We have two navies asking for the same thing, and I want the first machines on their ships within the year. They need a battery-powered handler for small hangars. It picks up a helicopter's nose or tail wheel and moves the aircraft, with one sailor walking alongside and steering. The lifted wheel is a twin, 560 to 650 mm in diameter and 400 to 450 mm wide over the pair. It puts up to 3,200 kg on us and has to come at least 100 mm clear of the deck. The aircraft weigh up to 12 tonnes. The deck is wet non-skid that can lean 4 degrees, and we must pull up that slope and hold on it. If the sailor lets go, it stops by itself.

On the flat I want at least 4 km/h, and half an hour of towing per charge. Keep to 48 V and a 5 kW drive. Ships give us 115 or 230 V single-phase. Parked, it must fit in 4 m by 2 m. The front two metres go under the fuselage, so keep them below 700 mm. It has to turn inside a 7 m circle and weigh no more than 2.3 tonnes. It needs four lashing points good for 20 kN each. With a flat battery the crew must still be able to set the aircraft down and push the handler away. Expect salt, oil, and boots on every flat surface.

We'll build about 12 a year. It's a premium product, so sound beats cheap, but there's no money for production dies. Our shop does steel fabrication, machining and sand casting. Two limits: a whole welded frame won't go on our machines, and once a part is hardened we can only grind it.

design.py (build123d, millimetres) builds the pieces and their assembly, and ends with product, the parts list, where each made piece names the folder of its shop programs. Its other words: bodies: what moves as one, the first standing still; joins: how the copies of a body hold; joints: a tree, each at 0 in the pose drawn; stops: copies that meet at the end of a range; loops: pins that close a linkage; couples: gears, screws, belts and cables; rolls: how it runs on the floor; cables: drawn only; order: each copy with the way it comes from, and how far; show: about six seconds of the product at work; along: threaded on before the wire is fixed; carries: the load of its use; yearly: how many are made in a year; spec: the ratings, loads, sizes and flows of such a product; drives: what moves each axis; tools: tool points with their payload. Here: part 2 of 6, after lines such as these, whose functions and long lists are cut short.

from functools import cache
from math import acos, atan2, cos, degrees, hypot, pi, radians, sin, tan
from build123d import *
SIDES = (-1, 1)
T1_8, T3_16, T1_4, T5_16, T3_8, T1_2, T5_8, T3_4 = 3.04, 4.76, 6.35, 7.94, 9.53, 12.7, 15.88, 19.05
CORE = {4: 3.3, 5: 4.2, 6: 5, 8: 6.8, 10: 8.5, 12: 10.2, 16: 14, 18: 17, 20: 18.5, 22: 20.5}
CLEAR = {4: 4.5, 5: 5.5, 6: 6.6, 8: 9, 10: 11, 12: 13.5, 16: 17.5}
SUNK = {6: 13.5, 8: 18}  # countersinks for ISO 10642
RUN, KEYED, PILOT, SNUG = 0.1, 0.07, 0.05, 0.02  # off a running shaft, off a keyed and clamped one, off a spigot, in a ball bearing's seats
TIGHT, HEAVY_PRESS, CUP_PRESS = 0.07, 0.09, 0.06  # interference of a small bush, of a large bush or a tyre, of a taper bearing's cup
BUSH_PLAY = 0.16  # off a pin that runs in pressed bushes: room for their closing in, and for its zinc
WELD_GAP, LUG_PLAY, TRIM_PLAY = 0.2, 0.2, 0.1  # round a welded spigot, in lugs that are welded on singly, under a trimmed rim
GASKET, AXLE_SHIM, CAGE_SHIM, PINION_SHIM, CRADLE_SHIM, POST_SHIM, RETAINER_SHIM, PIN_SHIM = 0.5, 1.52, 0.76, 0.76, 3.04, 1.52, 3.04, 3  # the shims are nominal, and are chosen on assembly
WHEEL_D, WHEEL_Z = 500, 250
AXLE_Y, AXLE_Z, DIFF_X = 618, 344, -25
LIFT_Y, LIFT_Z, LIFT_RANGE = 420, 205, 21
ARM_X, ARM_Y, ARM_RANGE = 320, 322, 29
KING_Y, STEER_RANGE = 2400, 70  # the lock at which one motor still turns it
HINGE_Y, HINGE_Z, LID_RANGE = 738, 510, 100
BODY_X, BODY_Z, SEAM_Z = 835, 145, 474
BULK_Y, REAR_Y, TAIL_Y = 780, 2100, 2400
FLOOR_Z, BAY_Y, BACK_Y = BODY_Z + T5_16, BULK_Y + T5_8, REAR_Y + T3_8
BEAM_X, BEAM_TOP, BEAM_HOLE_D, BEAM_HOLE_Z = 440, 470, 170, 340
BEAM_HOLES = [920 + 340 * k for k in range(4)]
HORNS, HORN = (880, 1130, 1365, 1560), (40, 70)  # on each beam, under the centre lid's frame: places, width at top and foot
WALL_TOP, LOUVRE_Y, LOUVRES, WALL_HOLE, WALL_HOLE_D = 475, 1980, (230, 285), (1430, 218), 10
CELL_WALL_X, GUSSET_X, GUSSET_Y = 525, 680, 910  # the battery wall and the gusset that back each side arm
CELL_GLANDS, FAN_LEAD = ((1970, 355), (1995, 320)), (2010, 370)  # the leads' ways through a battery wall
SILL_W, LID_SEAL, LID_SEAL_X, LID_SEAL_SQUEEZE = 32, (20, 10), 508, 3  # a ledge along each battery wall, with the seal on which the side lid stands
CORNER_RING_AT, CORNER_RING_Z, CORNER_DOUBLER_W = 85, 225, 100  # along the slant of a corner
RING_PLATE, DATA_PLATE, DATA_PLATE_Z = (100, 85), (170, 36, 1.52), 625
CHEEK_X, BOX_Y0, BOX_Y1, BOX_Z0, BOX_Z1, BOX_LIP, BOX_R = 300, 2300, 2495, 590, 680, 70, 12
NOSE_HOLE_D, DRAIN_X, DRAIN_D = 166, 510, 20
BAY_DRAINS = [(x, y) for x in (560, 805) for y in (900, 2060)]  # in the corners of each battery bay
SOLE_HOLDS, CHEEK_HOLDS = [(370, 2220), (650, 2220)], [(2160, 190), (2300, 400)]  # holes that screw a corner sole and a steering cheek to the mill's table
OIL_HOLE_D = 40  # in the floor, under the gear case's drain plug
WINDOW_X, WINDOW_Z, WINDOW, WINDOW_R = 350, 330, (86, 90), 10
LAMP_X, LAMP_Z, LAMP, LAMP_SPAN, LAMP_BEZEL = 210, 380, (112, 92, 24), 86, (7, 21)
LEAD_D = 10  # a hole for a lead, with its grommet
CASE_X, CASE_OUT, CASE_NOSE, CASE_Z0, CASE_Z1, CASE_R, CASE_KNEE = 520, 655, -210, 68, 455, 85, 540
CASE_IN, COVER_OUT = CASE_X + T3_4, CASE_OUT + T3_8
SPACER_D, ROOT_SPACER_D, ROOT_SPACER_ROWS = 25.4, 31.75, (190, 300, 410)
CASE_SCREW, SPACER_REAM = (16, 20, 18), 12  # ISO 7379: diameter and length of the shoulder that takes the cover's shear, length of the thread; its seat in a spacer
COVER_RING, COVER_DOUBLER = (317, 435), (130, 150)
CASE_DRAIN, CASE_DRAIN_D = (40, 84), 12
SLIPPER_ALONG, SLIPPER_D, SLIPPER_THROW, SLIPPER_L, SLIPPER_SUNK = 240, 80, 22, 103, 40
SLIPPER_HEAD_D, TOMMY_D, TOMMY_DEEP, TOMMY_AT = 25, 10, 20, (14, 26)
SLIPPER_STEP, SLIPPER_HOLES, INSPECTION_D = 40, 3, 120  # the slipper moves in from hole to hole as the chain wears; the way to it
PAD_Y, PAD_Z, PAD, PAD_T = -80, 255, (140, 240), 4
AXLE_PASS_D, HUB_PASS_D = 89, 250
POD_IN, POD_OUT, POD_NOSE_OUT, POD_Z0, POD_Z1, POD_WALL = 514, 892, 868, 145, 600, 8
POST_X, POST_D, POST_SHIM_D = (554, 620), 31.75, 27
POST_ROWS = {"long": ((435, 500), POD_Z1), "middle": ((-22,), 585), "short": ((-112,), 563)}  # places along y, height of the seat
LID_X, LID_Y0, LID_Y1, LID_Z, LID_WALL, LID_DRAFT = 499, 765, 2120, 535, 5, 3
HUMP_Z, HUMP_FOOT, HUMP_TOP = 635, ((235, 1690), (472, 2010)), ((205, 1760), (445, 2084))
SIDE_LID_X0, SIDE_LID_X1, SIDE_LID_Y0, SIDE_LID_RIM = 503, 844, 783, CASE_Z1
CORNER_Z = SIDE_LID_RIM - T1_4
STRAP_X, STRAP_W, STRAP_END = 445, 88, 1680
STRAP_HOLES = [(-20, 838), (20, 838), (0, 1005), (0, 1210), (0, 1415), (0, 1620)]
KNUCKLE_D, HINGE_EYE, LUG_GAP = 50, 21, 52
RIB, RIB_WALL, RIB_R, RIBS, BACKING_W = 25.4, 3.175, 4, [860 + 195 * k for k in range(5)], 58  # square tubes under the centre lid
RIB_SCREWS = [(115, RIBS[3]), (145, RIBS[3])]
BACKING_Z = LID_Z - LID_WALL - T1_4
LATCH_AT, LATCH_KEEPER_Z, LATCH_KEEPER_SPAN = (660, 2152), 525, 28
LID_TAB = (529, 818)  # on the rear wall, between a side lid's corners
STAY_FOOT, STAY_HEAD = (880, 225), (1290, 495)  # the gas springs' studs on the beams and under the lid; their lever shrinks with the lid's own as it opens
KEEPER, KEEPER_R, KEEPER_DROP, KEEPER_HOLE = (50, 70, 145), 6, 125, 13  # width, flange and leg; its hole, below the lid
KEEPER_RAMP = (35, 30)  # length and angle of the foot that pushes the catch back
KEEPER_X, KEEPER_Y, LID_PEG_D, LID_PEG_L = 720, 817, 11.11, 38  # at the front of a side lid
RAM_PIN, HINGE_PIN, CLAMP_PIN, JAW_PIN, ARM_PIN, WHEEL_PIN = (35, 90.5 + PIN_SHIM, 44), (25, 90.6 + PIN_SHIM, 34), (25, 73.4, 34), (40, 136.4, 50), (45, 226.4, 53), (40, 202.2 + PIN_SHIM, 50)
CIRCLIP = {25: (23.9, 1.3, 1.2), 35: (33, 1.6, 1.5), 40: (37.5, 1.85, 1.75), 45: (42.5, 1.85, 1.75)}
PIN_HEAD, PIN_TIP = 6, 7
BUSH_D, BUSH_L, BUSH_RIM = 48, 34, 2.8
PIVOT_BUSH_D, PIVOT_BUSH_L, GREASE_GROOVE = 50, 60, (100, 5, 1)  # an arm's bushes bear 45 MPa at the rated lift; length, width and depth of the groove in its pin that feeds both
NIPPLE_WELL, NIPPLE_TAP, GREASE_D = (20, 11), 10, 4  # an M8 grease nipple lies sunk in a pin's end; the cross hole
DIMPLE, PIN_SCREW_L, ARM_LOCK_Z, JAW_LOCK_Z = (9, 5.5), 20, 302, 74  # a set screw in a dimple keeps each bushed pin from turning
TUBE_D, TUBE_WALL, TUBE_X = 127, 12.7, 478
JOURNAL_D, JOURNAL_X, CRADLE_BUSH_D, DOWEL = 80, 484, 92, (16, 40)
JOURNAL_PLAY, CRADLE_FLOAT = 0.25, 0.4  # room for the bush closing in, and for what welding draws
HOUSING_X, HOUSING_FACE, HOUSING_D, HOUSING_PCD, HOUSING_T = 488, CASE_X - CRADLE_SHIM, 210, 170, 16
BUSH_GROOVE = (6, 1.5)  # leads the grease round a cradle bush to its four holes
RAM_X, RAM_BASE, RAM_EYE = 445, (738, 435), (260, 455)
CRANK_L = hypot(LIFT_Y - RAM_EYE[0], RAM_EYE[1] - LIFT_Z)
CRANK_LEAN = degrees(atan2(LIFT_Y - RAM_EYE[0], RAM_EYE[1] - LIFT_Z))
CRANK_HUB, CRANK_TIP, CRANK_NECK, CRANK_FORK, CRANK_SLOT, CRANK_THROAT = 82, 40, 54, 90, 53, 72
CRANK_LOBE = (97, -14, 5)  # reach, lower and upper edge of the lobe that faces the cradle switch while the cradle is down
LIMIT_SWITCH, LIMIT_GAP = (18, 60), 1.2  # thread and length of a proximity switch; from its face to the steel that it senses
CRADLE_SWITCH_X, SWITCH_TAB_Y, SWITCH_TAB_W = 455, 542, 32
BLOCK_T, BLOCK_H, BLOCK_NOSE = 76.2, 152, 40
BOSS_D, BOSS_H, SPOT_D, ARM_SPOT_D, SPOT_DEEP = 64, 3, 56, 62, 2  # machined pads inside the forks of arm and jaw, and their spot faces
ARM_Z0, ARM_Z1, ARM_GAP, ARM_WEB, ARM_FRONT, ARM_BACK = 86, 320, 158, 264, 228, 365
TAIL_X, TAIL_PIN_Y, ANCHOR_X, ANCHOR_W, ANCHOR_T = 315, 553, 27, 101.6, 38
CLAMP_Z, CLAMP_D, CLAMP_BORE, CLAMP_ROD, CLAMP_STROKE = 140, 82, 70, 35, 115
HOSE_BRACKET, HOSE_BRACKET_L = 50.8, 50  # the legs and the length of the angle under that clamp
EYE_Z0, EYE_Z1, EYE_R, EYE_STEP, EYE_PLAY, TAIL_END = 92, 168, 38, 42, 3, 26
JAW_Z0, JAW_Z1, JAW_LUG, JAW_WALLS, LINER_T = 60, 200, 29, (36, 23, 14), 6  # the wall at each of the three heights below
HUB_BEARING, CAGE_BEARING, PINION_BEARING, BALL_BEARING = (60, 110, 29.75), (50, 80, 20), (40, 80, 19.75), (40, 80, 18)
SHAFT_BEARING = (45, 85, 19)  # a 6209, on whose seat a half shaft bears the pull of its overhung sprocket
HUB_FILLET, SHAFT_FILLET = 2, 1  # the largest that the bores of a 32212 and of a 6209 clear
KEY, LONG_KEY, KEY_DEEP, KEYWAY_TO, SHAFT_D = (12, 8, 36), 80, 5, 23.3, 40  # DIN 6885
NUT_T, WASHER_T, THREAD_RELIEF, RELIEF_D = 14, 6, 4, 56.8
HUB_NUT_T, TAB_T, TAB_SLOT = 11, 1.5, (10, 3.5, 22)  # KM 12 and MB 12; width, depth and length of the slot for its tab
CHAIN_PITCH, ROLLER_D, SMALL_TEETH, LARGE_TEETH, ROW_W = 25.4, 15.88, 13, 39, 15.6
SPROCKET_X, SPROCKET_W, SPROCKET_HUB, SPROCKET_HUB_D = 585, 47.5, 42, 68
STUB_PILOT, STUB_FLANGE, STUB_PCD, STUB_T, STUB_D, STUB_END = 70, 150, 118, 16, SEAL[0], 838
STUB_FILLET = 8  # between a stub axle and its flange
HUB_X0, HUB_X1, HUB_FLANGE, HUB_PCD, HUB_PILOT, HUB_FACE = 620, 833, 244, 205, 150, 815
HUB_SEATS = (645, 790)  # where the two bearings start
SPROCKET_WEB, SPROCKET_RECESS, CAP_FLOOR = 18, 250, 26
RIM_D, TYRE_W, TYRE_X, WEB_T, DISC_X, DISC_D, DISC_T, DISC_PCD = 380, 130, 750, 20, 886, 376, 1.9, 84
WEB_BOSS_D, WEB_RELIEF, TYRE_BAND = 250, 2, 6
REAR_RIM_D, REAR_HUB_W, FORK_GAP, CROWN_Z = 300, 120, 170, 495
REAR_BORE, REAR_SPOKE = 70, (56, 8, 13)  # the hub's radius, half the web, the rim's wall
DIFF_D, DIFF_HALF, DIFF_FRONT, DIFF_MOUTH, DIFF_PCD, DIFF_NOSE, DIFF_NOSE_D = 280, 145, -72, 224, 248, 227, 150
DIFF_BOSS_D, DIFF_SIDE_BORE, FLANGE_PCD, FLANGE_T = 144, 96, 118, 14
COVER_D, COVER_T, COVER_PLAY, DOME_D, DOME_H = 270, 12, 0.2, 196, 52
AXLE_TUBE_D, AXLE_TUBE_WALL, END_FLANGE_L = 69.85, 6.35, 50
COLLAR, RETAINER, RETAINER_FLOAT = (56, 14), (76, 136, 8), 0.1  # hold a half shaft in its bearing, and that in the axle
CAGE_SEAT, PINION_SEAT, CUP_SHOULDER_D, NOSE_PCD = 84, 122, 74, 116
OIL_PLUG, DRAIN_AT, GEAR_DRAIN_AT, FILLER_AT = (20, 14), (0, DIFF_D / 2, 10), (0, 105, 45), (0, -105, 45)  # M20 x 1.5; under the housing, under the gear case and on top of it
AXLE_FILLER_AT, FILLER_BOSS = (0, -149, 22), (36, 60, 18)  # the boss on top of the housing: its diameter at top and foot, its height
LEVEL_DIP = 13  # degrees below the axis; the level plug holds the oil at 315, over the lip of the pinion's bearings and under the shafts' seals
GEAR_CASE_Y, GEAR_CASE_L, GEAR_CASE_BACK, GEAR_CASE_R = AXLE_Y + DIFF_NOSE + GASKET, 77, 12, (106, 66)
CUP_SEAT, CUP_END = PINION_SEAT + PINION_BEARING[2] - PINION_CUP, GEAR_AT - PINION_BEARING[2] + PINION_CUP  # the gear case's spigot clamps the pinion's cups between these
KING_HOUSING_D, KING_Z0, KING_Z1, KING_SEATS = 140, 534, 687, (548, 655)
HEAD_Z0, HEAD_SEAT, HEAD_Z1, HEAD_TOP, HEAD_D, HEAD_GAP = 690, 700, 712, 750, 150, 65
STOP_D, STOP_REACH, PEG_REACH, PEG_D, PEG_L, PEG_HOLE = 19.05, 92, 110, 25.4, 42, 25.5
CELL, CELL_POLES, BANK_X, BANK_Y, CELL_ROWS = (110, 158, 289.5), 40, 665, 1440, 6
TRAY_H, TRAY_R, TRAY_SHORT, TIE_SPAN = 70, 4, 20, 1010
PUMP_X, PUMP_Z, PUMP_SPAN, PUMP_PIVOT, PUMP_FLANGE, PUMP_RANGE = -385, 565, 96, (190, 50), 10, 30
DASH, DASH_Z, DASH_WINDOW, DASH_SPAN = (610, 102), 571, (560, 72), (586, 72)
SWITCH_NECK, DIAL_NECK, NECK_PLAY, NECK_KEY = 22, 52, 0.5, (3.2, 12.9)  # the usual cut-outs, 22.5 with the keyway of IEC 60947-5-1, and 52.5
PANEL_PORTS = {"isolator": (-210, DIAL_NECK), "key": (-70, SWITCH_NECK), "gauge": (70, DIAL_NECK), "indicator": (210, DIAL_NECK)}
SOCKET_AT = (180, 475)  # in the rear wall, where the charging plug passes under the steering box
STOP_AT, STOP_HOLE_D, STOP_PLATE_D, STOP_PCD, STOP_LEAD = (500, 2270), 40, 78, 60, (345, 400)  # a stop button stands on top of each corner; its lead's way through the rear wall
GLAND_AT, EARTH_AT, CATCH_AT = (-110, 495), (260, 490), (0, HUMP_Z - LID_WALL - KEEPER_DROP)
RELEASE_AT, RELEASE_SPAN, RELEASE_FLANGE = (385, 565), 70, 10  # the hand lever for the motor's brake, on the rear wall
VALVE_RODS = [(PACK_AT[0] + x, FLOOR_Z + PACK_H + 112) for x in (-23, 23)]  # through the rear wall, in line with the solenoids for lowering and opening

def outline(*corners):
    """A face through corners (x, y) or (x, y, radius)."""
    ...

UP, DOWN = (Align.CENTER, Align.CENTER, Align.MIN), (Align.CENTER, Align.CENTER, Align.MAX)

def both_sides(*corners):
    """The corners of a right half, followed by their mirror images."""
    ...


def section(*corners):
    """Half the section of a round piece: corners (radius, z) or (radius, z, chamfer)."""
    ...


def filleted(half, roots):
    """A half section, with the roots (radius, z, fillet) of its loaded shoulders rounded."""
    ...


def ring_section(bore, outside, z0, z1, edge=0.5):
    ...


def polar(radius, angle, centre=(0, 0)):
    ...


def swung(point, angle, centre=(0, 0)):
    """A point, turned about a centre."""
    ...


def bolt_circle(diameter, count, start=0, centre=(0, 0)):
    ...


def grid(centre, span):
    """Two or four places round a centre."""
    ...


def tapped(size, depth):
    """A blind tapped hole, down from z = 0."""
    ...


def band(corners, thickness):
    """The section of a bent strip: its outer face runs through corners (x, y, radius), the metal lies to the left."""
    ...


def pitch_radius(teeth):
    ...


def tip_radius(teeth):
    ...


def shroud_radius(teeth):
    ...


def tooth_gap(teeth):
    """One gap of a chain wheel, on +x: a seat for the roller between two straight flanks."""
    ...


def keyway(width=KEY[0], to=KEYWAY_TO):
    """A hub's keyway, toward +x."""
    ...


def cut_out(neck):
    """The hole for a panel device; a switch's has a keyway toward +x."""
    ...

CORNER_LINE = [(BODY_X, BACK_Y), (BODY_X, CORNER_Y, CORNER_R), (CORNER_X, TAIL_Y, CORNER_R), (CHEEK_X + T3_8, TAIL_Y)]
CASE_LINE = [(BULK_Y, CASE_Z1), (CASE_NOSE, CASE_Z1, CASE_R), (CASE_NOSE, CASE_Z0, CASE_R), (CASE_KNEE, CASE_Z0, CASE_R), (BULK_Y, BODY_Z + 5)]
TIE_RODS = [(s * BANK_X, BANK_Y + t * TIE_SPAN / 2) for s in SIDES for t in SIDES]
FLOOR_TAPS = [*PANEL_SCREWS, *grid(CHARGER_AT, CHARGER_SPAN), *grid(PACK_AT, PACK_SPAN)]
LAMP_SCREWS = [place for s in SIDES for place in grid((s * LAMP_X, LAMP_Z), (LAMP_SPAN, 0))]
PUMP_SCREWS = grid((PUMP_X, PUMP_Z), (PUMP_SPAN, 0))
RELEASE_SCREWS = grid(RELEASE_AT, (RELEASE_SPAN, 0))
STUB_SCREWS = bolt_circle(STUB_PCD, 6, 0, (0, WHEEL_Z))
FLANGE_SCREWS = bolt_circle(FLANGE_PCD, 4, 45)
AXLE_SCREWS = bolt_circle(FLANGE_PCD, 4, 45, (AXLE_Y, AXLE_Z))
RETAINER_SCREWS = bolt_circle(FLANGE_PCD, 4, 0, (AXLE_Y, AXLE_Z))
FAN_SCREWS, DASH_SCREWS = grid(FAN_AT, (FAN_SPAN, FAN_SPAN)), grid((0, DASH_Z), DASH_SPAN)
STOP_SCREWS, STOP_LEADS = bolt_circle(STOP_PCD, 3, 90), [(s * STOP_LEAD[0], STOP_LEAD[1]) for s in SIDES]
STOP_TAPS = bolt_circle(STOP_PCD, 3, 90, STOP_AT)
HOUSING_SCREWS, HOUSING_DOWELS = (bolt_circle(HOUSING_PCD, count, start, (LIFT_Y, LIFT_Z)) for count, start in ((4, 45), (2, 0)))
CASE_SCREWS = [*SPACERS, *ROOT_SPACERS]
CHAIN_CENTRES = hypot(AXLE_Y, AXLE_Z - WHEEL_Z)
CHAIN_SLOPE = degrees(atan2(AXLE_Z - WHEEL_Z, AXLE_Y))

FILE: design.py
CHAIN_WRAP = degrees(acos((pitch_radius(LARGE_TEETH) - pitch_radius(SMALL_TEETH)) / CHAIN_CENTRES))  # half the wrap on the small sprocket
CHAIN_RUN, CHAIN_HIGH = CHAIN_CENTRES * sin(radians(CHAIN_WRAP)), 21
UPPER, LOWER = CHAIN_SLOPE + CHAIN_WRAP, CHAIN_SLOPE - CHAIN_WRAP  # where the two runs leave the sprockets
SLIPPER_AT = polar(SLIPPER_ALONG, LOWER + 90, polar(pitch_radius(LARGE_TEETH) + (CHAIN_HIGH + SLIPPER_D) / 2 - SLIPPER_THROW, LOWER, (0, WHEEL_Z)))  # its screw
SLIPPER_STATIONS = [polar(-k * SLIPPER_STEP, LOWER, SLIPPER_AT) for k in range(SLIPPER_HOLES)]


def make_floor():
    with BuildPart() as floor:
        with BuildSketch():
            add(outline(*both_sides((BODY_X, BAY_Y), (BODY_X, BACK_Y))))
            with Locations(*[(x, y) for x in (-DRAIN_X, 0, DRAIN_X) for y in (BAY_Y + 40, REAR_Y - 40)], *both_sides(*BAY_DRAINS)):
                Circle(DRAIN_D / 2, mode=Mode.SUBTRACT)
            with Locations((DIFF_X, GEAR_CASE_Y + GEAR_DRAIN_AT[2])):
                Circle(OIL_HOLE_D / 2, mode=Mode.SUBTRACT)
        extrude(amount=T5_16)
        with Locations(*FLOOR_TAPS):
            Hole(8 / 2)
        with Locations(*TIE_RODS):
            Hole(CLEAR[8] / 2)
    return floor.part


def make_bulkhead():
    with BuildPart() as wall:
        with BuildSketch():
            add(outline(*both_sides((BODY_X, BODY_Z), (BODY_X, SIDE_LID_RIM), (SIDE_LID_X0 - 2, SIDE_LID_RIM), (SIDE_LID_X0 - 2, SEAM_Z - 4))))
            with Locations((DIFF_X, AXLE_Z)):
                Circle(NOSE_HOLE_D / 2, mode=Mode.SUBTRACT)
            with Locations(*[(s * WINDOW_X, WINDOW_Z) for s in SIDES]):
                RectangleRounded(*WINDOW, WINDOW_R, mode=Mode.SUBTRACT)
        extrude(amount=T5_8)
        with Locations(*[(s * LAMP_X, LAMP_Z) for s in SIDES]):
            Hole(LEAD_D / 2)
        with Locations(*LAMP_SCREWS):
            Hole(6 / 2)
    return wall.part


def make_rear_wall():
    """Its crown fills the open end of the centre lid's hump, and carries the control panel."""
    crown = [(HUMP_FOOT[1][0] - 8, SIDE_LID_RIM), (HUMP_FOOT[1][0] - 8, LID_Z - 8), (HUMP_TOP[1][0] - 6, HUMP_Z - 24), (HUMP_TOP[1][0] - 20, HUMP_Z - LID_WALL)]
    tab = [(LID_TAB[1], SIDE_LID_RIM), (LID_TAB[1], WALL_TOP, 6), (LID_TAB[0], WALL_TOP, 6), (LID_TAB[0], SIDE_LID_RIM)]
    with BuildPart() as wall:
        with BuildSketch():
            add(outline(*both_sides((BODY_X, FLOOR_Z), (BODY_X, SIDE_LID_RIM), *tab, *crown)))
            with Locations((0, DASH_Z)):
                RectangleRounded(*DASH_WINDOW, 8, mode=Mode.SUBTRACT)
            with Locations((PUMP_X, PUMP_Z)):  # the hand pump's two hoses
                SlotOverall(56, 24, rotation=90, mode=Mode.SUBTRACT)
            add(Pos(*SOCKET_AT) * cut_out(DIAL_NECK), mode=Mode.SUBTRACT)
        extrude(amount=T3_8)
        with Locations(GLAND_AT, CATCH_AT, *VALVE_RODS):
            Hole(20 / 2)
        with Locations(*STOP_LEADS, RELEASE_AT):
            Hole(LEAD_D / 2)
        with Locations(EARTH_AT, *DASH_SCREWS):
            Hole(6 / 2)
        with Locations(*PUMP_SCREWS):
            Hole(10 / 2)
        with Locations(*RELEASE_SCREWS):
            Hole(8 / 2)
    return wall.part


def make_control_panel():
    with BuildPart() as panel:
        with BuildSketch():
            RectangleRounded(*DASH, 6)
            for x, neck in PANEL_PORTS.values():
                add(Pos(x, 0) * cut_out(neck), mode=Mode.SUBTRACT)
        extrude(amount=T1_8)
        with Locations(*grid((0, 0), DASH_SPAN)):
            Hole(CLEAR[6] / 2)
    return panel.part


def make_stop_plate():
    """A stop button is tightened and wired on it before it goes on the corner"""
    with BuildPart() as plate:
        with BuildSketch():
            Circle(STOP_PLATE_D / 2)
            add(cut_out(SWITCH_NECK), mode=Mode.SUBTRACT)
        extrude(amount=T1_8)
        with Locations(*STOP_SCREWS):
            Hole(CLEAR[5] / 2)
    return plate.part


def make_side_wall():
    with BuildPart() as wall:
        with BuildSketch():
            add(outline((BAY_Y, FLOOR_Z), (REAR_Y, FLOOR_Z), (REAR_Y, SIDE_LID_RIM), (REAR_Y - 30, SIDE_LID_RIM), (REAR_Y - 30, WALL_TOP),
                        (BAY_Y + 40, WALL_TOP), (BAY_Y + 40, SIDE_LID_RIM), (BAY_Y, SIDE_LID_RIM)))
            with Locations(*[(LOUVRE_Y, z) for z in LOUVRES]):  # battery vents
                RectangleRounded(80, 20, 8, mode=Mode.SUBTRACT)
        extrude(amount=T1_4)
        with Locations(WALL_HOLE):
            Hole(WALL_HOLE_D / 2)
        with Locations(*FAN_SCREWS):
            Hole(4 / 2)
    return wall.part


def make_beam():
    """The centre lid's frame comes down on its horns when someone steps on the lid."""
    top, (crest, foot) = BACKING_Z - 0.5, HORN
    horns = [corner for y in HORNS[::-1] for corner in ((y + foot / 2, BEAM_TOP), (y + crest / 2, top), (y - crest / 2, top), (y - foot / 2, BEAM_TOP))]
    with BuildPart() as beam:
        with BuildSketch():
            add(outline((BAY_Y, FLOOR_Z), (REAR_Y, FLOOR_Z), (REAR_Y, BEAM_TOP), *horns, (BAY_Y, BEAM_TOP)))
            with Locations(*[(y, BEAM_HOLE_Z) for y in BEAM_HOLES]):
                Circle(BEAM_HOLE_D / 2, mode=Mode.SUBTRACT)
        extrude(amount=T3_8)
        with Locations(STAY_FOOT):
            Hole(8 / 2)
    return beam.part


def make_battery_wall():
    """Carries a case plate on through the body; with its sill and the side lid's seal it shuts the cells' gas off from motor and contactors"""
    seat = CASE_Z1 - T3_8
    with BuildPart() as wall:
        extrude(outline((BAY_Y, FLOOR_Z), (REAR_Y, FLOOR_Z), (REAR_Y, SIDE_LID_RIM), (REAR_Y - 10, WALL_TOP), (GUSSET_Y, WALL_TOP), (GUSSET_Y, seat), (BAY_Y, seat)), T5_16)
        with Locations(*CELL_GLANDS):
            Hole(20 / 2)
        with Locations(FAN_LEAD):
            Hole(LEAD_D / 2)
    return wall.part


SILL_Z = SIDE_LID_RIM + TRIM_PLAY + LID_SEAL_SQUEEZE - LID_SEAL[1]


def make_lid_sill():
    """Welded gas-tight to the battery wall, from the gusset to the rear wall"""
    with BuildPart() as sill:
        extrude(outline((CELL_WALL_X - SILL_W, GUSSET_Y), (CELL_WALL_X, GUSSET_Y), (CELL_WALL_X, REAR_Y), (CELL_WALL_X - SILL_W, REAR_Y)), T1_4)
    return sill.part


def make_root_gusset():
    """Lies level with the top of a side arm, and passes its thrust to battery wall and beam"""
    with BuildPart() as gusset:
        extrude(outline((BEAM_X + T3_8, BAY_Y), (GUSSET_X, BAY_Y), (GUSSET_X, BAY_Y + 35, 20), (CELL_WALL_X + 40, GUSSET_Y, 20), (BEAM_X + T3_8, GUSSET_Y)), T3_8)
    return gusset.part


def make_corner_wall():
    with BuildPart() as wall:
        extrude(band(CORNER_LINE, T1_4), CORNER_Z - FLOOR_Z)
    return wall.part


def make_corner_sole():
    with BuildPart() as sole:
        extrude(outline(*CORNER_LINE[:3], (CHEEK_X, TAIL_Y), (CHEEK_X, BACK_Y)), T5_16)
        with Locations((DRAIN_X, (BACK_Y + TAIL_Y) / 2)):
            Hole(DRAIN_D / 2)
        with Locations(*SOLE_HOLDS):
            Hole(CLEAR[6] / 2)
    return sole.part


def make_corner_top():
    with BuildPart() as top:
        extrude(outline(*CORNER_LINE, (CHEEK_X + T3_8, BACK_Y)), T1_4)
        for places, size in (([LATCH_AT], 6), ([STOP_AT], STOP_HOLE_D), (STOP_TAPS, 5)):
            with Locations(*places):
                Hole(size / 2)
    return top.part


def make_corner_doubler():
    """Stands behind a rear lashing ring, from sole to top"""
    with BuildPart() as doubler:
        with BuildSketch():
            Rectangle(CORNER_DOUBLER_W, CORNER_Z - FLOOR_Z)
        extrude(amount=T3_4)
    return doubler.part


def make_ring_plate():
    """Under a rear lashing ring, where the hook chafes."""
    with BuildPart() as plate:
        with BuildSketch():
            RectangleRounded(*RING_PLATE, 12)
        extrude(amount=T3_16)
    return plate.part


def make_data_plate():
    with BuildPart() as plate:
        with BuildSketch():
            RectangleRounded(*DATA_PLATE[:2], 3)
        extrude(amount=DATA_PLATE[2])
    return plate.part


def make_steering_cheek():
    with BuildPart() as cheek:
        extrude(outline((BACK_Y, FLOOR_Z), (TAIL_Y, FLOOR_Z), (TAIL_Y, BOX_Z0 - T3_8, 80), (BOX_Y1, BOX_Z0 - T3_8), (BOX_Y1, BOX_Z1, BOX_R + T3_8),
                        (BOX_Y0, BOX_Z1, BOX_R + T3_8), (BOX_Y0, CORNER_Z + 20, 40), (BACK_Y, CORNER_Z + 20)), T3_8)
        with Locations(*CHEEK_HOLDS):
            Hole(CLEAR[6] / 2)
    return cheek.part


BOX_LINE = [(BOX_Y1, BOX_Z0), (BOX_Y1, BOX_Z1, BOX_R + T3_8), (BOX_Y0, BOX_Z1, BOX_R + T3_8), (BOX_Y0, BOX_Z1 - BOX_LIP)]
PEGS = [swung((-s * (HEAD_GAP / 2 + T1_2 + PEG_D / 2), KING_Y + PEG_REACH), s * STEER_RANGE, (0, KING_Y)) for s in (1, -1)]


def make_steering_box():
    with BuildPart() as box:
        extrude(Plane.YZ * band(BOX_LINE, T3_8), CHEEK_X, both=True)
        with Locations((0, KING_Y, BOX_Z1)):
            Hole((KING_HOUSING_D + WELD_GAP) / 2)
        with Locations(*[(x, y, BOX_Z1) for x, y in PEGS]):
            Hole(PEG_HOLE / 2)
    return box.part


def make_kingpin_plate():
    with BuildPart() as plate:
        extrude(outline(*both_sides((CHEEK_X, BOX_Y0), (CHEEK_X, BOX_Y1))), T3_8)
        with Locations((0, KING_Y)):
            Hole((KING_HOUSING_D + WELD_GAP) / 2)
    return plate.part


def make_kingpin_housing():
    outside, seat, waist = KING_HOUSING_D / 2, (HUB_BEARING[1] - CUP_PRESS) / 2, 49
    lower, upper = KING_SEATS[0] + HUB_BEARING[2], KING_SEATS[1]
    with BuildPart() as housing:
        revolve(section((seat, KING_Z0, 1), (outside, KING_Z0, 1), (outside, KING_Z1, 1), (seat, KING_Z1, 1), (seat, upper), (waist, upper), (waist, lower), (seat, lower)), Axis.Z)
    return housing.part


def rod(diameter, length):
    with BuildPart() as piece:
        with BuildSketch():
            Circle(diameter / 2)
        extrude(amount=length)
    return piece.part


def make_stop_peg():
    return rod(PEG_D, PEG_L)


def make_ram_lug():
    """Takes the lift ram's rear pin, and above it the centre lid's hinge pin."""
    y, z = RAM_BASE
    with BuildPart() as lug:
        extrude(outline((BULK_Y, z - 75), (BULK_Y, SEAM_Z - 6), (HINGE_Y + HINGE_EYE, SEAM_Z - 6, 8), (HINGE_Y + HINGE_EYE, HINGE_Z + HINGE_EYE, HINGE_EYE - 1),
                        (HINGE_Y - HINGE_EYE, HINGE_Z + HINGE_EYE, HINGE_EYE - 1), (HINGE_Y - HINGE_EYE, z + 40, 20), (y - 37, z + 16, 30), (y - 37, z - 30, 30)), T3_4)
        with Locations(RAM_BASE):
            Hole((RAM_PIN[0] + LUG_PLAY) / 2)
        with Locations((HINGE_Y, HINGE_Z)):
            Hole((HINGE_PIN[0] + LUG_PLAY) / 2)
    return lug.part


def make_case_plate():
    with BuildPart() as plate:
        extrude(outline(*CASE_LINE), T3_4)
        for places, size in (([(0, WHEEL_Z)], STUB_PILOT), ([(AXLE_Y, AXLE_Z)], AXLE_PASS_D), ([*STUB_SCREWS, *AXLE_SCREWS], 12), (SLIPPER_STATIONS, 16), (RETAINER_SCREWS, 8),
                             (HOUSING_SCREWS, CLEAR[16]), (HOUSING_DOWELS, DOWEL[0])):
            with Locations(*places):
                Hole(size / 2)
    return plate.part


def make_switch_tab():
    """Stands out from the left side arm behind the crank; the cradle switch is the origin"""
    half, root = SWITCH_TAB_W / 2, CRADLE_SWITCH_X - CASE_X
    with BuildPart() as tab:
        extrude(outline((root, -half), (half, -half, 8), (half, half, 8), (root, half)), T3_8)
        Hole(LIMIT_SWITCH[0] / 2)
    return tab.part


def make_hose_bracket():
    """An angle on the back of the bulkhead, under a window; it carries the clamp of a clamp ram's hoses on its face y = 0"""
    with BuildPart() as bracket:
        extrude(outline((0, 0), (HOSE_BRACKET, 0), (HOSE_BRACKET, T1_4), (T1_4, T1_4), (T1_4, HOSE_BRACKET), (0, HOSE_BRACKET)), HOSE_BRACKET_L / 2, both=True)
        with Locations(Plane((HOSE_BRACKET / 2, 0, 0), z_dir=(0, -1, 0))):
            Hole(6 / 2, T1_4)
    return bracket.part

def make_case_band():
    with BuildPart() as strip:
        extrude(band(CASE_LINE, T1_4), CASE_OUT - CASE_IN)
    return strip.part


def make_case_cover():
    """When all welding is done it is clamped on its side arm, and its screws' holes are drilled and reamed in one with the spacers."""
    with BuildPart() as cover:
        extrude(outline((BULK_Y - 1, CASE_Z1), *CASE_LINE[1:4], (BULK_Y - 1, CASE_LINE[-1][1])), T3_8)
        with Locations((0, WHEEL_Z)):
            Hole(HUB_PASS_D / 2)
        with Locations(CASE_DRAIN):
            Hole(CASE_DRAIN_D / 2)
        with Locations(SLIPPER_STATIONS[1]):
            Hole(INSPECTION_D / 2)
        with Locations(*CASE_SCREWS):
            Hole(CASE_SCREW[0] / 2)
    return cover.part


def make_cover_doubler():
    """Under a front lashing ring, between two of the cover's screws"""
    with BuildPart() as doubler:
        with BuildSketch():
            RectangleRounded(*COVER_DOUBLER, 12)
        extrude(amount=T5_8)
    return doubler.part


def post(diameter, length, size, depth):
    with BuildPart() as piece:
        revolve(section((0, 0), (diameter / 2, 0, 1), (diameter / 2, length, 2.5), (0, length)), Axis.Z)
        with Locations((0, 0, length)):
            add(tapped(size, depth), mode=Mode.SUBTRACT)
    return piece.part


SPACER_TAP, POST_TAP, SPACER_DRILL = (12, 32), (16, 32), CASE_SCREW[0] - 0.5


def spacer(diameter):
    length = CASE_OUT - CASE_IN
    with BuildPart() as piece:
        revolve(section((0, 0), (diameter / 2, 0, 1), (diameter / 2, length, 0.5), (0, length)), Axis.Z)
        with Locations((0, 0, length)):
            add(drill_hole(SPACER_DRILL, SPACER_REAM + SPACER_DRILL / 2 * tan(radians(31))), mode=Mode.SUBTRACT)
            Hole(CASE_SCREW[0] / 2, SPACER_REAM)
            add(tapped(*SPACER_TAP), mode=Mode.SUBTRACT)
    return piece.part


def make_case_spacer():
    return spacer(SPACER_D)


def make_root_spacer():
    return spacer(ROOT_SPACER_D)


def fairing_post(row):
    return post(POST_D, POST_ROWS[row][1] - POD_WALL - POST_SHIM - CASE_Z1, *POST_TAP)


def make_long_post():
    return fairing_post("long")


def make_middle_post():
    return fairing_post("middle")


def make_short_post():
    return fairing_post("short")


def make_post_shim():
    """Levels a post with the fairing's cast seat, and is then bonded to the post"""
    return flat_ring(CLEAR[16], POST_SHIM_D, POST_SHIM)


def make_wear_pad():
    with BuildPart() as pad:
        with BuildSketch():
            RectangleRounded(*PAD, 5)
        extrude(amount=PAD_T)
    return pad.part


TRAY_HALF, TRAY_TAB = (CELL[0] + 1 + T1_8, CELL_ROWS * CELL[1] / 2 + 1 + T1_8), 160


def make_battery_tray():
    """A channel with a tab turned up at each end"""
    x, y = TRAY_HALF
    trough = lambda half: band([(-half, TRAY_H), (-half, 0, TRAY_R + T1_8), (half, 0, TRAY_R + T1_8), (half, TRAY_H)], T1_8)
    with BuildPart() as tray:
        extrude(Plane.XZ * trough(x), y - TRAY_SHORT, both=True)
        extrude(Plane.YZ * trough(y), TRAY_TAB / 2, both=True)
    return tray.part


def make_battery_clamp():
    with BuildPart() as strip:
        with BuildSketch():
            RectangleRounded(40, TIE_SPAN + 40, 8)
        extrude(amount=T3_8)
        with Locations(*grid((0, 0), (0, TIE_SPAN))):
            Hole(CLEAR[8] / 2)
    return strip.part


# ---------------------------------------------------------------- lid hinges, stays and keepers

def make_hinge_strap():
    """Its front edge meets the lugs when the lid stands open, past upright."""
    overhang = (KNUCKLE_D / 2 * sin(radians(LID_RANGE)) - HINGE_EYE) / -cos(radians(LID_RANGE))
    with BuildPart() as strap:
        extrude(outline(*both_sides((STRAP_W / 2, HINGE_Y - overhang, 3), (STRAP_W / 2, STRAP_END, 10))), T1_4)
        with Locations(*[(x, y, T1_4) for x, y in STRAP_HOLES]):
            CounterSinkHole(CLEAR[6] / 2, SUNK[6] / 2, counter_sink_angle=90)
    return strap.part


def make_backing_strip():
    with BuildPart() as strip:
        extrude(outline(*both_sides((BACKING_W / 2, STRAP_HOLES[0][1] - 18, 5), (BACKING_W / 2, RIBS[-1] + RIB, 5))), T1_4)
        with Locations(*STRAP_HOLES):
            Hole(6 / 2)
    return strip.part


RIB_L = 2 * STRAP_X - BACKING_W


def make_lid_rib():
    """Spans from one backing strip to the other; +y is up"""
    with BuildPart() as rib:
        with BuildSketch():
            RectangleRounded(RIB, RIB, RIB_R)
            RectangleRounded(RIB - 2 * RIB_WALL, RIB - 2 * RIB_WALL, RIB_R - RIB_WALL, mode=Mode.SUBTRACT)
        extrude(amount=RIB_L / 2, both=True)
        with Locations(*[Plane((0, RIB / 2, x), z_dir=(0, 1, 0)) for x, _ in RIB_SCREWS]):
            Hole(6 / 2, RIB / 2)
    return rib.part


def make_hinge_knuckle():
    with BuildPart() as knuckle:
        revolve(ring_section(HINGE_PIN[0] + 0.5, KNUCKLE_D, 0, LUG_GAP - 1, 1), Axis.Z)
    return knuckle.part


def make_stay_lug():
    """Hangs under a backing strip; the gas spring's stud is the origin"""
    top = BACKING_Z - STAY_HEAD[1]
    with BuildPart() as lug:
        extrude(outline(*both_sides((15, -15, 12), (30, top))), T3_8)
        Hole(8 / 2)
    return lug.part


KEEPER_LINE = [polar(KEEPER_RAMP[0], -90 - KEEPER_RAMP[1], (0, -KEEPER[2])), (0, -KEEPER[2], KEEPER_R + T3_16), (0, 0, KEEPER_R + T3_16), (-KEEPER[1], 0)]


def make_lid_keeper():
    """An angle whose flange is bonded under a lid, with its leg on its pin"""
    with BuildPart() as keeper:
        extrude(Plane.YZ * band(KEEPER_LINE, T3_16), KEEPER[0] / 2, both=True)
        with Locations(Plane((0, 0, -KEEPER_DROP), z_dir=(0, 1, 0))):
            Hole(KEEPER_HOLE / 2, T3_16)
    return keeper.part


def make_lid_peg():
    return rod(LID_PEG_D, LID_PEG_L)


# ---------------------------------------------------------------- pins and bushes

def pin(diameter, grip, head, play=RUN):
    """Head above z = 0, and a groove for a circlip at the end of the grip."""
    radius, tip, (groove, wide, _) = (diameter - play) / 2, -grip - PIN_TIP, CIRCLIP[diameter]
    with BuildPart() as piece:
        revolve(section((0, tip), (radius, tip, 1.5), (radius, -grip - wide), (groove / 2, -grip - wide), (groove / 2, -grip), (radius, -grip), (radius, 0),
                        (head / 2, 0), (head / 2, PIN_HEAD, 1.5), (0, PIN_HEAD)), Axis.Z)
    return piece.part


def make_ram_pin():
    return pin(*RAM_PIN)


def make_hinge_pin():
    return pin(*HINGE_PIN)


def make_clamp_pin():
    return pin(*CLAMP_PIN)


def drill_hole(diameter, depth):
    """Down from z = 0, to the drill's point."""
    return turned((0, 0), (diameter / 2, 0), (diameter / 2, diameter / 2 * tan(radians(31)) - depth), (0, -depth))


def greased_pin(sizes, end, way, middle, lock):
    """The nipple's well opens at z = end, toward way; the grease comes out at z = middle. The dimple at z = lock faces +x."""
    radius, (well, deep) = (sizes[0] - BUSH_PLAY) / 2, NIPPLE_WELL
    with BuildPart() as piece:
        add(pin(*sizes, BUSH_PLAY))
        with Locations(Plane((0, 0, end), z_dir=(0, 0, way))):
            CounterBoreHole(8 / 2, well / 2, deep, deep + NIPPLE_TAP)
            add(drill_hole(CORE[8], abs(end - middle) + 5), mode=Mode.SUBTRACT)
        with Locations(Plane((radius, 0, middle), z_dir=(1, 0, 0))):
            Hole(GREASE_D / 2, radius)
        with Locations(Plane((radius, 0, lock), z_dir=(1, 0, 0))):
            add(drill_hole(*DIMPLE), mode=Mode.SUBTRACT)
    return piece.part


JAW_PIN_Z, ARM_PIN_Z = JAW_Z1 - SPOT_DEEP, ARM_Z1 - PIN_HEAD
JAW_PIN_WAYS = (-JAW_PIN[1] - PIN_TIP, -1, EYE_Z0 + BUSH_L + GREASE_D / 2 - JAW_PIN_Z, JAW_LOCK_Z - JAW_PIN_Z)
ARM_PIN_WAYS = (PIN_HEAD, 1, LIFT_Z + GREASE_GROOVE[0] / 2 - 2 * GREASE_D - ARM_PIN_Z, ARM_LOCK_Z - ARM_PIN_Z)


def make_jaw_pin():
    return greased_pin(JAW_PIN, *JAW_PIN_WAYS)


def make_arm_pin():
    long, wide, deep = GREASE_GROOVE
    with BuildPart() as piece:
        add(greased_pin(ARM_PIN, *ARM_PIN_WAYS))
        with BuildSketch(Plane.YZ.offset((ARM_PIN[0] - BUSH_PLAY) / 2 - deep)):
            with Locations((0, LIFT_Z - ARM_PIN_Z)):
                SlotOverall(long, wide, rotation=90)
        extrude(amount=2 * deep, mode=Mode.SUBTRACT)
    return piece.part


def make_wheel_pin():
    return pin(*WHEEL_PIN, SNUG)


def bush(bore, outside, length, rim, tight):
    """Flange above z = 0."""
    radius = (outside + tight) / 2
    with BuildPart() as piece:
        revolve(section((bore / 2, -length, 0.5), (radius, -length, 1), (radius, 0), (outside / 2 + 6, 0), (outside / 2 + 6, rim, 0.5), (bore / 2, rim, 1)), Axis.Z)
    return piece.part


def make_pin_bush():
    return bush(JAW_PIN[0], BUSH_D, BUSH_L, BUSH_RIM, TIGHT)


def make_pivot_bush():
    return bush(ARM_PIN[0], PIVOT_BUSH_D, PIVOT_BUSH_L, BUSH_RIM, TIGHT)


CRADLE_BUSH_L, GROOVE_Z = HOUSING_FACE - HOUSING_X - 1, HOUSING_X - HOUSING_FACE + HOUSING_T / 2


def make_cradle_bush():
    radius, (wide, deep) = (CRADLE_BUSH_D + HEAVY_PRESS) / 2, BUSH_GROOVE
    with BuildPart() as piece:
        add(bush(JOURNAL_D, CRADLE_BUSH_D, CRADLE_BUSH_L, HOUSING_X - JOURNAL_X - CRADLE_FLOAT, HEAVY_PRESS))
        revolve(section((radius - deep, GROOVE_Z - wide / 2), (radius + 1, GROOVE_Z - wide / 2), (radius + 1, GROOVE_Z + wide / 2), (radius - deep, GROOVE_Z + wide / 2)), Axis.Z, mode=Mode.SUBTRACT)
        with Locations(*[Plane((x, y, GROOVE_Z), z_dir=(x, y, 0)) for x, y in bolt_circle(2 * radius, 4)]):
            Hole(GREASE_D / 2, 10)
    return piece.part


# ---------------------------------------------------------------- cradle

def tube(diameter, wall, length):
    with BuildPart() as piece:
        with BuildSketch():
            Circle(diameter / 2)
            Circle(diameter / 2 - wall, mode=Mode.SUBTRACT)
        extrude(amount=length)
    return piece.part


def make_cross_tube():
    return tube(TUBE_D, TUBE_WALL, 2 * TUBE_X)


def make_cradle_journal():
    spigot, collar, radius = (TUBE_D - WELD_GAP) / 2 - TUBE_WALL, JOURNAL_X - TUBE_X, (JOURNAL_D - JOURNAL_PLAY) / 2
    end = HOUSING_FACE - TUBE_X - 0.5
    with BuildPart() as journal:
        revolve(section((0, -25), (spigot, -25, 2), (spigot, 0), (TUBE_D / 2 - 4, 0), (TUBE_D / 2 - 4, collar, 1), (radius, collar), (radius, end, 1.5), (0, end)), Axis.Z)
    return journal.part


def make_cradle_housing():
    length, seat, barrel = HOUSING_FACE - HOUSING_X, CRADLE_BUSH_D / 2, 58
    with BuildPart() as housing:
        revolve(section((seat, 0, 1), (HOUSING_D / 2, 0, 1), (HOUSING_D / 2, HOUSING_T, 1.5), (barrel, HOUSING_T), (barrel, length, 1.5), (seat, length, 1)), Axis.Z)
        with Locations(*bolt_circle(HOUSING_PCD, 4, 45)):
            Hole(16 / 2)
        with Locations(*bolt_circle(HOUSING_PCD, 2)):
            Hole(DOWEL[0] / 2)
        with Locations(Plane((0, HOUSING_D / 2, HOUSING_T / 2), z_dir=(0, 1, 0))):  # grease way
            CounterBoreHole(CORE[8] / 2, 8 / 2, NIPPLE_TAP, HOUSING_D / 2)
    return housing.part


def make_cradle_shim():
    """Takes up what welding leaves between the side arms, up to 3 a side either way"""
    return flat_ring(CRADLE_BUSH_D, HOUSING_D, CRADLE_SHIM, [*bolt_circle(HOUSING_PCD, 4, 45), *bolt_circle(HOUSING_PCD, 2)], 16)


@cache
def crank_casting(stock=0):
    """The tube's axis is z; the fork points along +y."""
    neck, fork, (reach, low, high) = CRANK_NECK / 2, CRANK_FORK / 2 + stock, CRANK_LOBE
    with BuildPart() as crank:
        with BuildSketch() as side:
            with Locations((0, CRANK_L)):
                Circle(CRANK_TIP)
            Circle(CRANK_HUB)
            add(link_between(CRANK_HUB, CRANK_TIP, CRANK_L).rotate(Axis.Z, 90))
            add(outline((CRANK_HUB - 10, low - 8), (reach, low, 3), (reach, high, 3), (CRANK_HUB - 10, high + 8)).rotate(Axis.Z, -CRANK_LEAN))
            fillet([v for v in side.vertices() if v.Y < -1 and hypot(v.X, v.Y) < CRANK_HUB + 1], 5)
        extrude(amount=fork + 5, both=True, taper=1.5)
        waist = outline(*both_sides((neck, -CRANK_HUB - 5), (neck, CRANK_L - 125, 60), (fork, CRANK_L - 125 + 3 * (fork - neck)), (fork, CRANK_L + CRANK_TIP + 5)))
        extrude(Plane.ZY * waist, reach, both=True, mode=Mode.INTERSECT)
        slot = outline(*both_sides((CRANK_SLOT / 2, CRANK_L - CRANK_THROAT, 12), (CRANK_SLOT / 2, CRANK_L + CRANK_TIP + 10)))
        extrude(Plane.ZY * slot, CRANK_HUB, both=True, mode=Mode.SUBTRACT)
    return crank.part


def link_between(first, second, centres):
    """The face between the tangents of a circle at the origin and one on +x."""
    angle = degrees(acos((first - second) / centres))
    return outline(polar(first, -angle), polar(second, -angle, (centres, 0)), polar(second, angle, (centres, 0)), polar(first, angle))


def make_lift_crank():
    with BuildPart() as crank:
        add(crank_casting())
        Hole((TUBE_D + WELD_GAP) / 2)
        with Locations((0, CRANK_L)):
            Hole(RAM_PIN[0] / 2)
    return crank.part


def block_outline():
    """The pivot block seen along the tube, whose axis is the origin; its nose points to -x."""
    nose, half = ARM_Y - BLOCK_NOSE - LIFT_Y, BLOCK_H / 2
    return outline((nose, -half), (half + 2, -half, half - 2), (half + 2, half, half - 2), (nose, half))


def make_pivot_block():
    with BuildPart() as block:
        extrude(block_outline(), BLOCK_T)
        Hole((TUBE_D + WELD_GAP) / 2)
        with Locations(*[Plane((ARM_Y - LIFT_Y, s * BLOCK_H / 2, BLOCK_T / 2), z_dir=(0, s, 0)) for s in SIDES]):  # a lead-in for each bush
            Hole(PIVOT_BUSH_D / 2)
            Cone(PIVOT_BUSH_D / 2, PIVOT_BUSH_D / 2 + LEAD_IN, LEAD_IN, align=DOWN, mode=Mode.SUBTRACT)
    return block.part


def make_ram_anchor():
    """A saddle behind the cross tube, whose axis is the origin; its tongue takes both clamp rams"""
    radius, middle, reach = TUBE_D / 2, CLAMP_Z - LIFT_Z, TAIL_PIN_Y - LIFT_Y
    top, sole = middle + ANCHOR_T / 2, middle - ANCHOR_T / 2
    with BuildPart() as anchor:
        with BuildSketch():
            add(outline(polar(radius, -72), (58, sole, 10), (reach + 26, sole, 4), (reach + 26, top, 4), (radius + 24, top, 10), (radius + 7, 0), (radius, 0)))
            Circle(radius, mode=Mode.SUBTRACT)
        extrude(amount=ANCHOR_W)
        with Locations(*[Plane((reach, top, ANCHOR_W / 2 + s * ANCHOR_X), z_dir=(0, 1, 0)) for s in SIDES]):
            Hole(CLAMP_PIN[0] / 2, ANCHOR_T)
    return anchor.part


# ---------------------------------------------------------------- final drives and wheels; z is the distance from the machine's middle plane

STUB_ROOTS = [(STUB_D / 2, CASE_IN + STUB_T, STUB_FILLET), (HUB_BEARING[0] / 2, HUB_SEATS[0], HUB_FILLET)]


def make_stub_axle():
    seat, flange = HUB_BEARING[0] / 2, CASE_IN + STUB_T
    pilot, thread = (STUB_PILOT - PILOT) / 2, HUB_SEATS[1] + HUB_BEARING[2] - 2
    half = section((0, CASE_X), (pilot, CASE_X, 1), (pilot, CASE_IN), (STUB_FLANGE / 2, CASE_IN, 1), (STUB_FLANGE / 2, flange, 1), (STUB_D / 2, flange),
                   (STUB_D / 2, HUB_SEATS[0], 1.5), (seat, HUB_SEATS[0]), (seat, thread - THREAD_RELIEF), (RELIEF_D / 2, thread - THREAD_RELIEF), (RELIEF_D / 2, thread), (seat, thread),
                   (seat, STUB_END, 1.6), (0, STUB_END))
    with BuildPart() as stub:
        revolve(filleted(half, STUB_ROOTS), Axis.Z)
        with Locations(*[(x, y, flange) for x, y in bolt_circle(STUB_PCD, 6)]):
            Hole(CLEAR[12] / 2)
        with BuildSketch(Plane.YZ.offset(seat - TAB_SLOT[1])):  # for the lock washer's tab
            with Locations((0, STUB_END)):
                SlotCenterToCenter(2 * TAB_SLOT[2], TAB_SLOT[0], rotation=90)
        extrude(amount=TAB_SLOT[1], mode=Mode.SUBTRACT)
    return stub.part


HUB_BACK, HUB_WAIST, HUB_CONE, HUB_BORE, HUB_TAP = SPROCKET_X + SPROCKET_W, (666, 795, 70), 14, 98, (12, 21)
HUB_BOLTS = bolt_circle(HUB_PCD, 6)


def hub_section():
    seat, pilot, flange = (HUB_BEARING[1] - CUP_PRESS) / 2, (HUB_PILOT - PILOT) / 2, HUB_FLANGE / 2
    inner, outer = HUB_SEATS[0] + HUB_BEARING[2], HUB_SEATS[1]
    start, end, waist = HUB_WAIST
    return section((seat, HUB_X0, 1), (pilot, HUB_X0, 1), (pilot, HUB_BACK), (flange, HUB_BACK, 1), (flange, start), (waist, start + HUB_CONE, 8), (waist, end - HUB_CONE, 8), (flange, end),
                   (flange, HUB_FACE, 1), (pilot, HUB_FACE), (pilot, HUB_X1, 1), (seat, HUB_X1, 1), (seat, outer), (HUB_BORE / 2, outer), (HUB_BORE / 2, inner), (seat, inner))


def make_wheel_hub():
    with BuildPart() as hub:
        revolve(hub_section(), Axis.Z)
        with Locations(*[(x, y, HUB_FACE) for x, y in HUB_BOLTS]):
            Hole(16 / 2, 40)
        with Locations(*[Pos(x, y, HUB_BACK) * Rot(180, 0, 0) for x, y in HUB_BOLTS]):
            add(tapped(*HUB_TAP), mode=Mode.SUBTRACT)
    return hub.part


DISC_SCREWS, DISC_TAP, CAP_SPIGOT = bolt_circle(DISC_PCD, 3), (8, 14), (HUB_BEARING[1] - CUP_PRESS + HEAVY_PRESS, 12)


def make_hub_cap():
    """Its spigot is knurled."""
    spigot, start = CAP_SPIGOT[0] / 2, HUB_X1 - CAP_SPIGOT[1]
    with BuildPart() as cap:
        revolve(section((47, start, 1), (spigot, start, 1), (spigot, HUB_X1), (60, HUB_X1), (60, DISC_X, 2), (0, DISC_X), (0, DISC_X - CAP_FLOOR), (47, DISC_X - CAP_FLOOR)), Axis.Z)
        with Locations(*[(x, y, DISC_X) for x, y in DISC_SCREWS]):
            add(tapped(*DISC_TAP), mode=Mode.SUBTRACT)
    return cap.part


def drive_wheel_section():
    rim, inside, boss = RIM_D / 2, RIM_D / 2 - 13, WEB_BOSS_D / 2
    half = lambda face, web, edge: [(HUB_PILOT / 2, face, 1), (boss, face), (boss + WEB_RELIEF, web), (inside - 2, web, 6), (inside, edge), (rim, edge, 2)]
    return section(*half(HUB_FACE, HUB_FACE + WEB_RELIEF, TYRE_X), *half(HUB_FACE + WEB_T, HUB_FACE + WEB_T - WEB_RELIEF, TYRE_X + TYRE_W)[::-1])


def make_drive_wheel():
    with BuildPart() as wheel:
        revolve(drive_wheel_section(), Axis.Z)
        with Locations(*[(x, y, HUB_FACE + WEB_T) for x, y in HUB_BOLTS]):
            Hole(CLEAR[16] / 2)
    return wheel.part


DISC_LINE = [(0, 0), (DISC_D / 2 - 26, 0, 60), (DISC_D / 2, 5)]  # the disc's inside, from its middle toward the wheel


def make_wheel_disc():
    with BuildPart() as disc:
        revolve(Plane.XZ * band(DISC_LINE[::-1], DISC_T), Axis.Z)
        with Locations(*DISC_SCREWS):
            Hole(CLEAR[8] / 2)
    return disc.part


def tooth_rows(teeth):
    """Two rows with a groove between them for the chain's middle plates."""
    tip, shroud = tip_radius(teeth), shroud_radius(teeth)
    return [(tip, 0, 1.5), (tip, ROW_W), (shroud, ROW_W), (shroud, SPROCKET_W - ROW_W), (tip, SPROCKET_W - ROW_W), (tip, SPROCKET_W, 1.5)]


def large_sprocket_section():
    bore, web, recess = HUB_PILOT / 2, SPROCKET_W - SPROCKET_WEB, SPROCKET_RECESS / 2
    return section(*tooth_rows(LARGE_TEETH), (bore, SPROCKET_W, 1), (bore, web, 1), (recess, web), (recess, 0, 1))


def small_sprocket_section():
    bore, hub = SHAFT_D / 2, SPROCKET_HUB_D / 2
    return section(*tooth_rows(SMALL_TEETH), (bore, SPROCKET_W, 1), (bore, -SPROCKET_HUB, 1), (hub, -SPROCKET_HUB, 1), (hub, 0))


def tooth_gaps(teeth):
    return [Rot(0, 0, 360 * k / teeth) * tooth_gap(teeth) for k in range(teeth)]


def make_large_sprocket():
    with BuildPart() as sprocket:
        revolve(large_sprocket_section(), Axis.Z)
        extrude(tooth_gaps(LARGE_TEETH), SPROCKET_W, mode=Mode.SUBTRACT)
        with Locations(*HUB_BOLTS):
            Hole(CLEAR[12] / 2)
    return sprocket.part


def make_small_sprocket():
    with BuildPart() as sprocket:
        revolve(small_sprocket_section(), Axis.Z)
        extrude(tooth_gaps(SMALL_TEETH), SPROCKET_W, mode=Mode.SUBTRACT)
        extrude(keyway(), SPROCKET_W, both=True, mode=Mode.SUBTRACT)
    return sprocket.part


def slipper_section():
    return section((0, 0), (SLIPPER_D / 2, 0, 1), (SLIPPER_D / 2, SLIPPER_L, 1), (0, SLIPPER_L))


def make_chain_slipper():
    """An eccentric that takes up the chain's slack; it is turned by a tommy bar, and stands backed off"""
    with BuildPart() as slipper:
        revolve(slipper_section(), Axis.Z)
        with Locations((SLIPPER_THROW, 0, SLIPPER_L)):
            CounterBoreHole(CLEAR[16] / 2, SLIPPER_HEAD_D / 2, SLIPPER_SUNK)
        with Locations((*TOMMY_AT, SLIPPER_L)):
            Hole(TOMMY_D / 2, TOMMY_DEEP)
    return slipper.part


def make_end_washer():
    with BuildPart() as washer:
        revolve(ring_section(CLEAR[12], 56, 0, WASHER_T), Axis.Z)
    return washer.part


def rear_wheel_section():
    half, seat, rim, (hub, web, wall) = REAR_HUB_W / 2, (BALL_BEARING[1] - SNUG) / 2, REAR_RIM_D / 2, REAR_SPOKE
    side = [(REAR_BORE / 2, half - BALL_BEARING[2]), (seat, half - BALL_BEARING[2]), (seat, half, 1), (hub, half),
            (hub + 2, web, 5), (rim - wall - 2, web, 5), (rim - wall, half), (rim, half, 2)]
    return section(*side, *[(c[0], -c[1], *c[2:]) for c in reversed(side)])


def make_rear_wheel():
    with BuildPart() as wheel:
        revolve(rear_wheel_section(), Axis.Z)
    return wheel.part


def make_wheel_spacer():
    with BuildPart() as spacer:
        revolve(ring_section(WHEEL_PIN[0] + 0.2, 50, 0, (FORK_GAP - REAR_HUB_W) / 2 - 0.2, 1), Axis.Z)
    return spacer.part


# ---------------------------------------------------------------- axle; the housing's z is the pinion's axis, toward the motor

COVER_SCREWS, NOSE_SCREWS = bolt_circle(DIFF_PCD, 12, 15), bolt_circle(NOSE_PCD, 4, 45)
COVER_TAP, SIDE_TAP, NOSE_TAP, LEAD_IN = (8, 16), (12, 19), (10, 21), 1
DIFF_OUTSIDE = [(COVER_D / 2, DIFF_FRONT), (DIFF_D / 2, 0), (DIFF_D / 2 - 2, 48, 40), (DIFF_NOSE_D / 2 + 3, 135, 30), (DIFF_NOSE_D / 2, DIFF_NOSE)]
DIFF_INSIDE = [(DIFF_MOUTH / 2, DIFF_FRONT), (DIFF_MOUTH / 2, DIFF_FRONT + 24), (122, DIFF_FRONT + 36), (122, 40), (62, 110), (CUP_SHOULDER_D / 2, 110)]
CONE_ENDS = [Vector(radius, 0, z).rotate(Axis.Z, LEVEL_DIP) for radius, z, _ in DIFF_OUTSIDE[2:4]]
LEVEL_AT = (CONE_ENDS[0] + CONE_ENDS[1]) / 2  # the level plug stands square to the housing's cone
LEVEL_WAY = Vector(*polar(1, LEVEL_DIP + 90)).cross(CONE_ENDS[1] - CONE_ENDS[0]).normalized()


def diff_outside(stock=0):
    (r0, z0), *middle, (r1, z1) = DIFF_OUTSIDE
    r0 -= stock * (middle[0][0] - r0) / (middle[0][1] - z0)
    with BuildPart() as body:
        revolve(Plane.XZ * outline((0, z0 - stock), (r0, z0 - stock), *middle, (r1, z1 + stock), (0, z1 + stock)), Axis.Z)
        Cylinder(DIFF_BOSS_D / 2 - 1, 2 * (DIFF_HALF + stock), rotation=(0, 90, 0))
        with Locations(Plane(AXLE_FILLER_AT, z_dir=(0, -1, 0))):
            Cone(FILLER_BOSS[1] / 2, FILLER_BOSS[0] / 2, FILLER_BOSS[2], align=DOWN)
    return body.part


def make_axle_housing():
    seat = PINION_BEARING[1] / 2
    with BuildPart() as housing:
        add(diff_outside())
        revolve(section((0, DIFF_FRONT), *DIFF_INSIDE, (CUP_SHOULDER_D / 2, CUP_SEAT), (seat, CUP_SEAT), (seat, DIFF_NOSE), (0, DIFF_NOSE)), Axis.Z, mode=Mode.SUBTRACT)
        Cylinder(DIFF_SIDE_BORE / 2, 3 * DIFF_HALF, rotation=(0, 90, 0), mode=Mode.SUBTRACT)
        with Locations(*[Plane((s * DIFF_HALF, 0, 0), z_dir=(s, 0, 0)) for s in SIDES]):  # lead-in for the O-ring
            Cone(DIFF_SIDE_BORE / 2, DIFF_SIDE_BORE / 2 + LEAD_IN, LEAD_IN, align=DOWN, mode=Mode.SUBTRACT)
        with Locations(*[Pos(x, y, DIFF_FRONT) * Rot(180, 0, 0) for x, y in COVER_SCREWS]):
            add(tapped(*COVER_TAP), mode=Mode.SUBTRACT)
        with Locations(*[(x, y, DIFF_NOSE) for x, y in NOSE_SCREWS]):
            add(tapped(*NOSE_TAP), mode=Mode.SUBTRACT)
        with Locations(*[Pos(s * DIFF_HALF, y, z) * Rot(0, s * 90, 0) for s in SIDES for y, z in FLANGE_SCREWS]):
            add(tapped(*SIDE_TAP), mode=Mode.SUBTRACT)
        with Locations(Plane(DRAIN_AT, z_dir=(0, 1, 0)), Plane(AXLE_FILLER_AT, z_dir=(0, -1, 0)), Plane(LEVEL_AT, z_dir=LEVEL_WAY)):
            Hole(OIL_PLUG[0] / 2, 30)
    return housing.part


def dome_section(stock=0):
    """The axle cover: a flange from z = 0 up, a spigot below, and a dome of even wall."""
    spigot, wall, top = (DIFF_MOUTH - COVER_PLAY) / 2 + stock, 8, COVER_T + DOME_H
    foot, inner = DOME_D / 2, DOME_D / 2 - wall
    with BuildSketch(Plane.XZ) as sketch:
        with BuildLine():
            Polyline((inner - 2, COVER_T - 4), (inner, -4 - stock), (spigot, -4 - stock), (spigot, -stock), (COVER_D / 2, -stock), (COVER_D / 2 - 0.5, COVER_T), (foot, COVER_T))
            TangentArc((0, top), (foot, COVER_T), tangent=(1, 0))
            Line((0, top), (0, top - wall))
            TangentArc((0, top - wall), (inner - 2, COVER_T - 4), tangent=(1, 0))
        make_face()
    return sketch.sketch


def make_axle_cover():
    with BuildPart() as cover:
        revolve(dome_section(), Axis.Z)
        with Locations(*COVER_SCREWS):
            Hole(CLEAR[8] / 2)
    return cover.part


TUBE_SPIGOT, TUBE_SPIGOT_L, SHAFT_PASS = AXLE_TUBE_D - 2 * AXLE_TUBE_WALL - 0.3, 10, 46
FLANGE_SEAT, FLANGE_FACE, AXLE_END = DIFF_HALF + CAGE_SHIM, DIFF_HALF + CAGE_SHIM + FLANGE_T, CASE_X - AXLE_SHIM
SEAL_SEAT = SHAFT_BEARING[2] + COLLAR[1] + 3  # where the half shaft's seal starts, from the axle's end


def flat_ring(bore, outside, thickness, screws=(), size=None):
    with BuildPart() as ring:
        with BuildSketch():
            Circle(outside / 2)
            Circle(bore / 2, mode=Mode.SUBTRACT)
            if screws:
                with Locations(*screws):
                    Circle(CLEAR[size] / 2, mode=Mode.SUBTRACT)
        extrude(amount=thickness)
    return ring.part

def make_cage_shim():
    """The two set the preload of the differential's bearings, and the bevel gears' backlash."""
    return flat_ring(DIFF_SIDE_BORE + 1, DIFF_BOSS_D - 2, CAGE_SHIM, FLANGE_SCREWS, 12)


def make_axle_shim():
    """Takes up what welding leaves between the axle and a side arm."""
    return flat_ring(AXLE_PASS_D, DIFF_BOSS_D, AXLE_SHIM, FLANGE_SCREWS, 12)


def make_cover_gasket():
    return flat_ring(DIFF_MOUTH + 1, COVER_D, GASKET, COVER_SCREWS, 8)
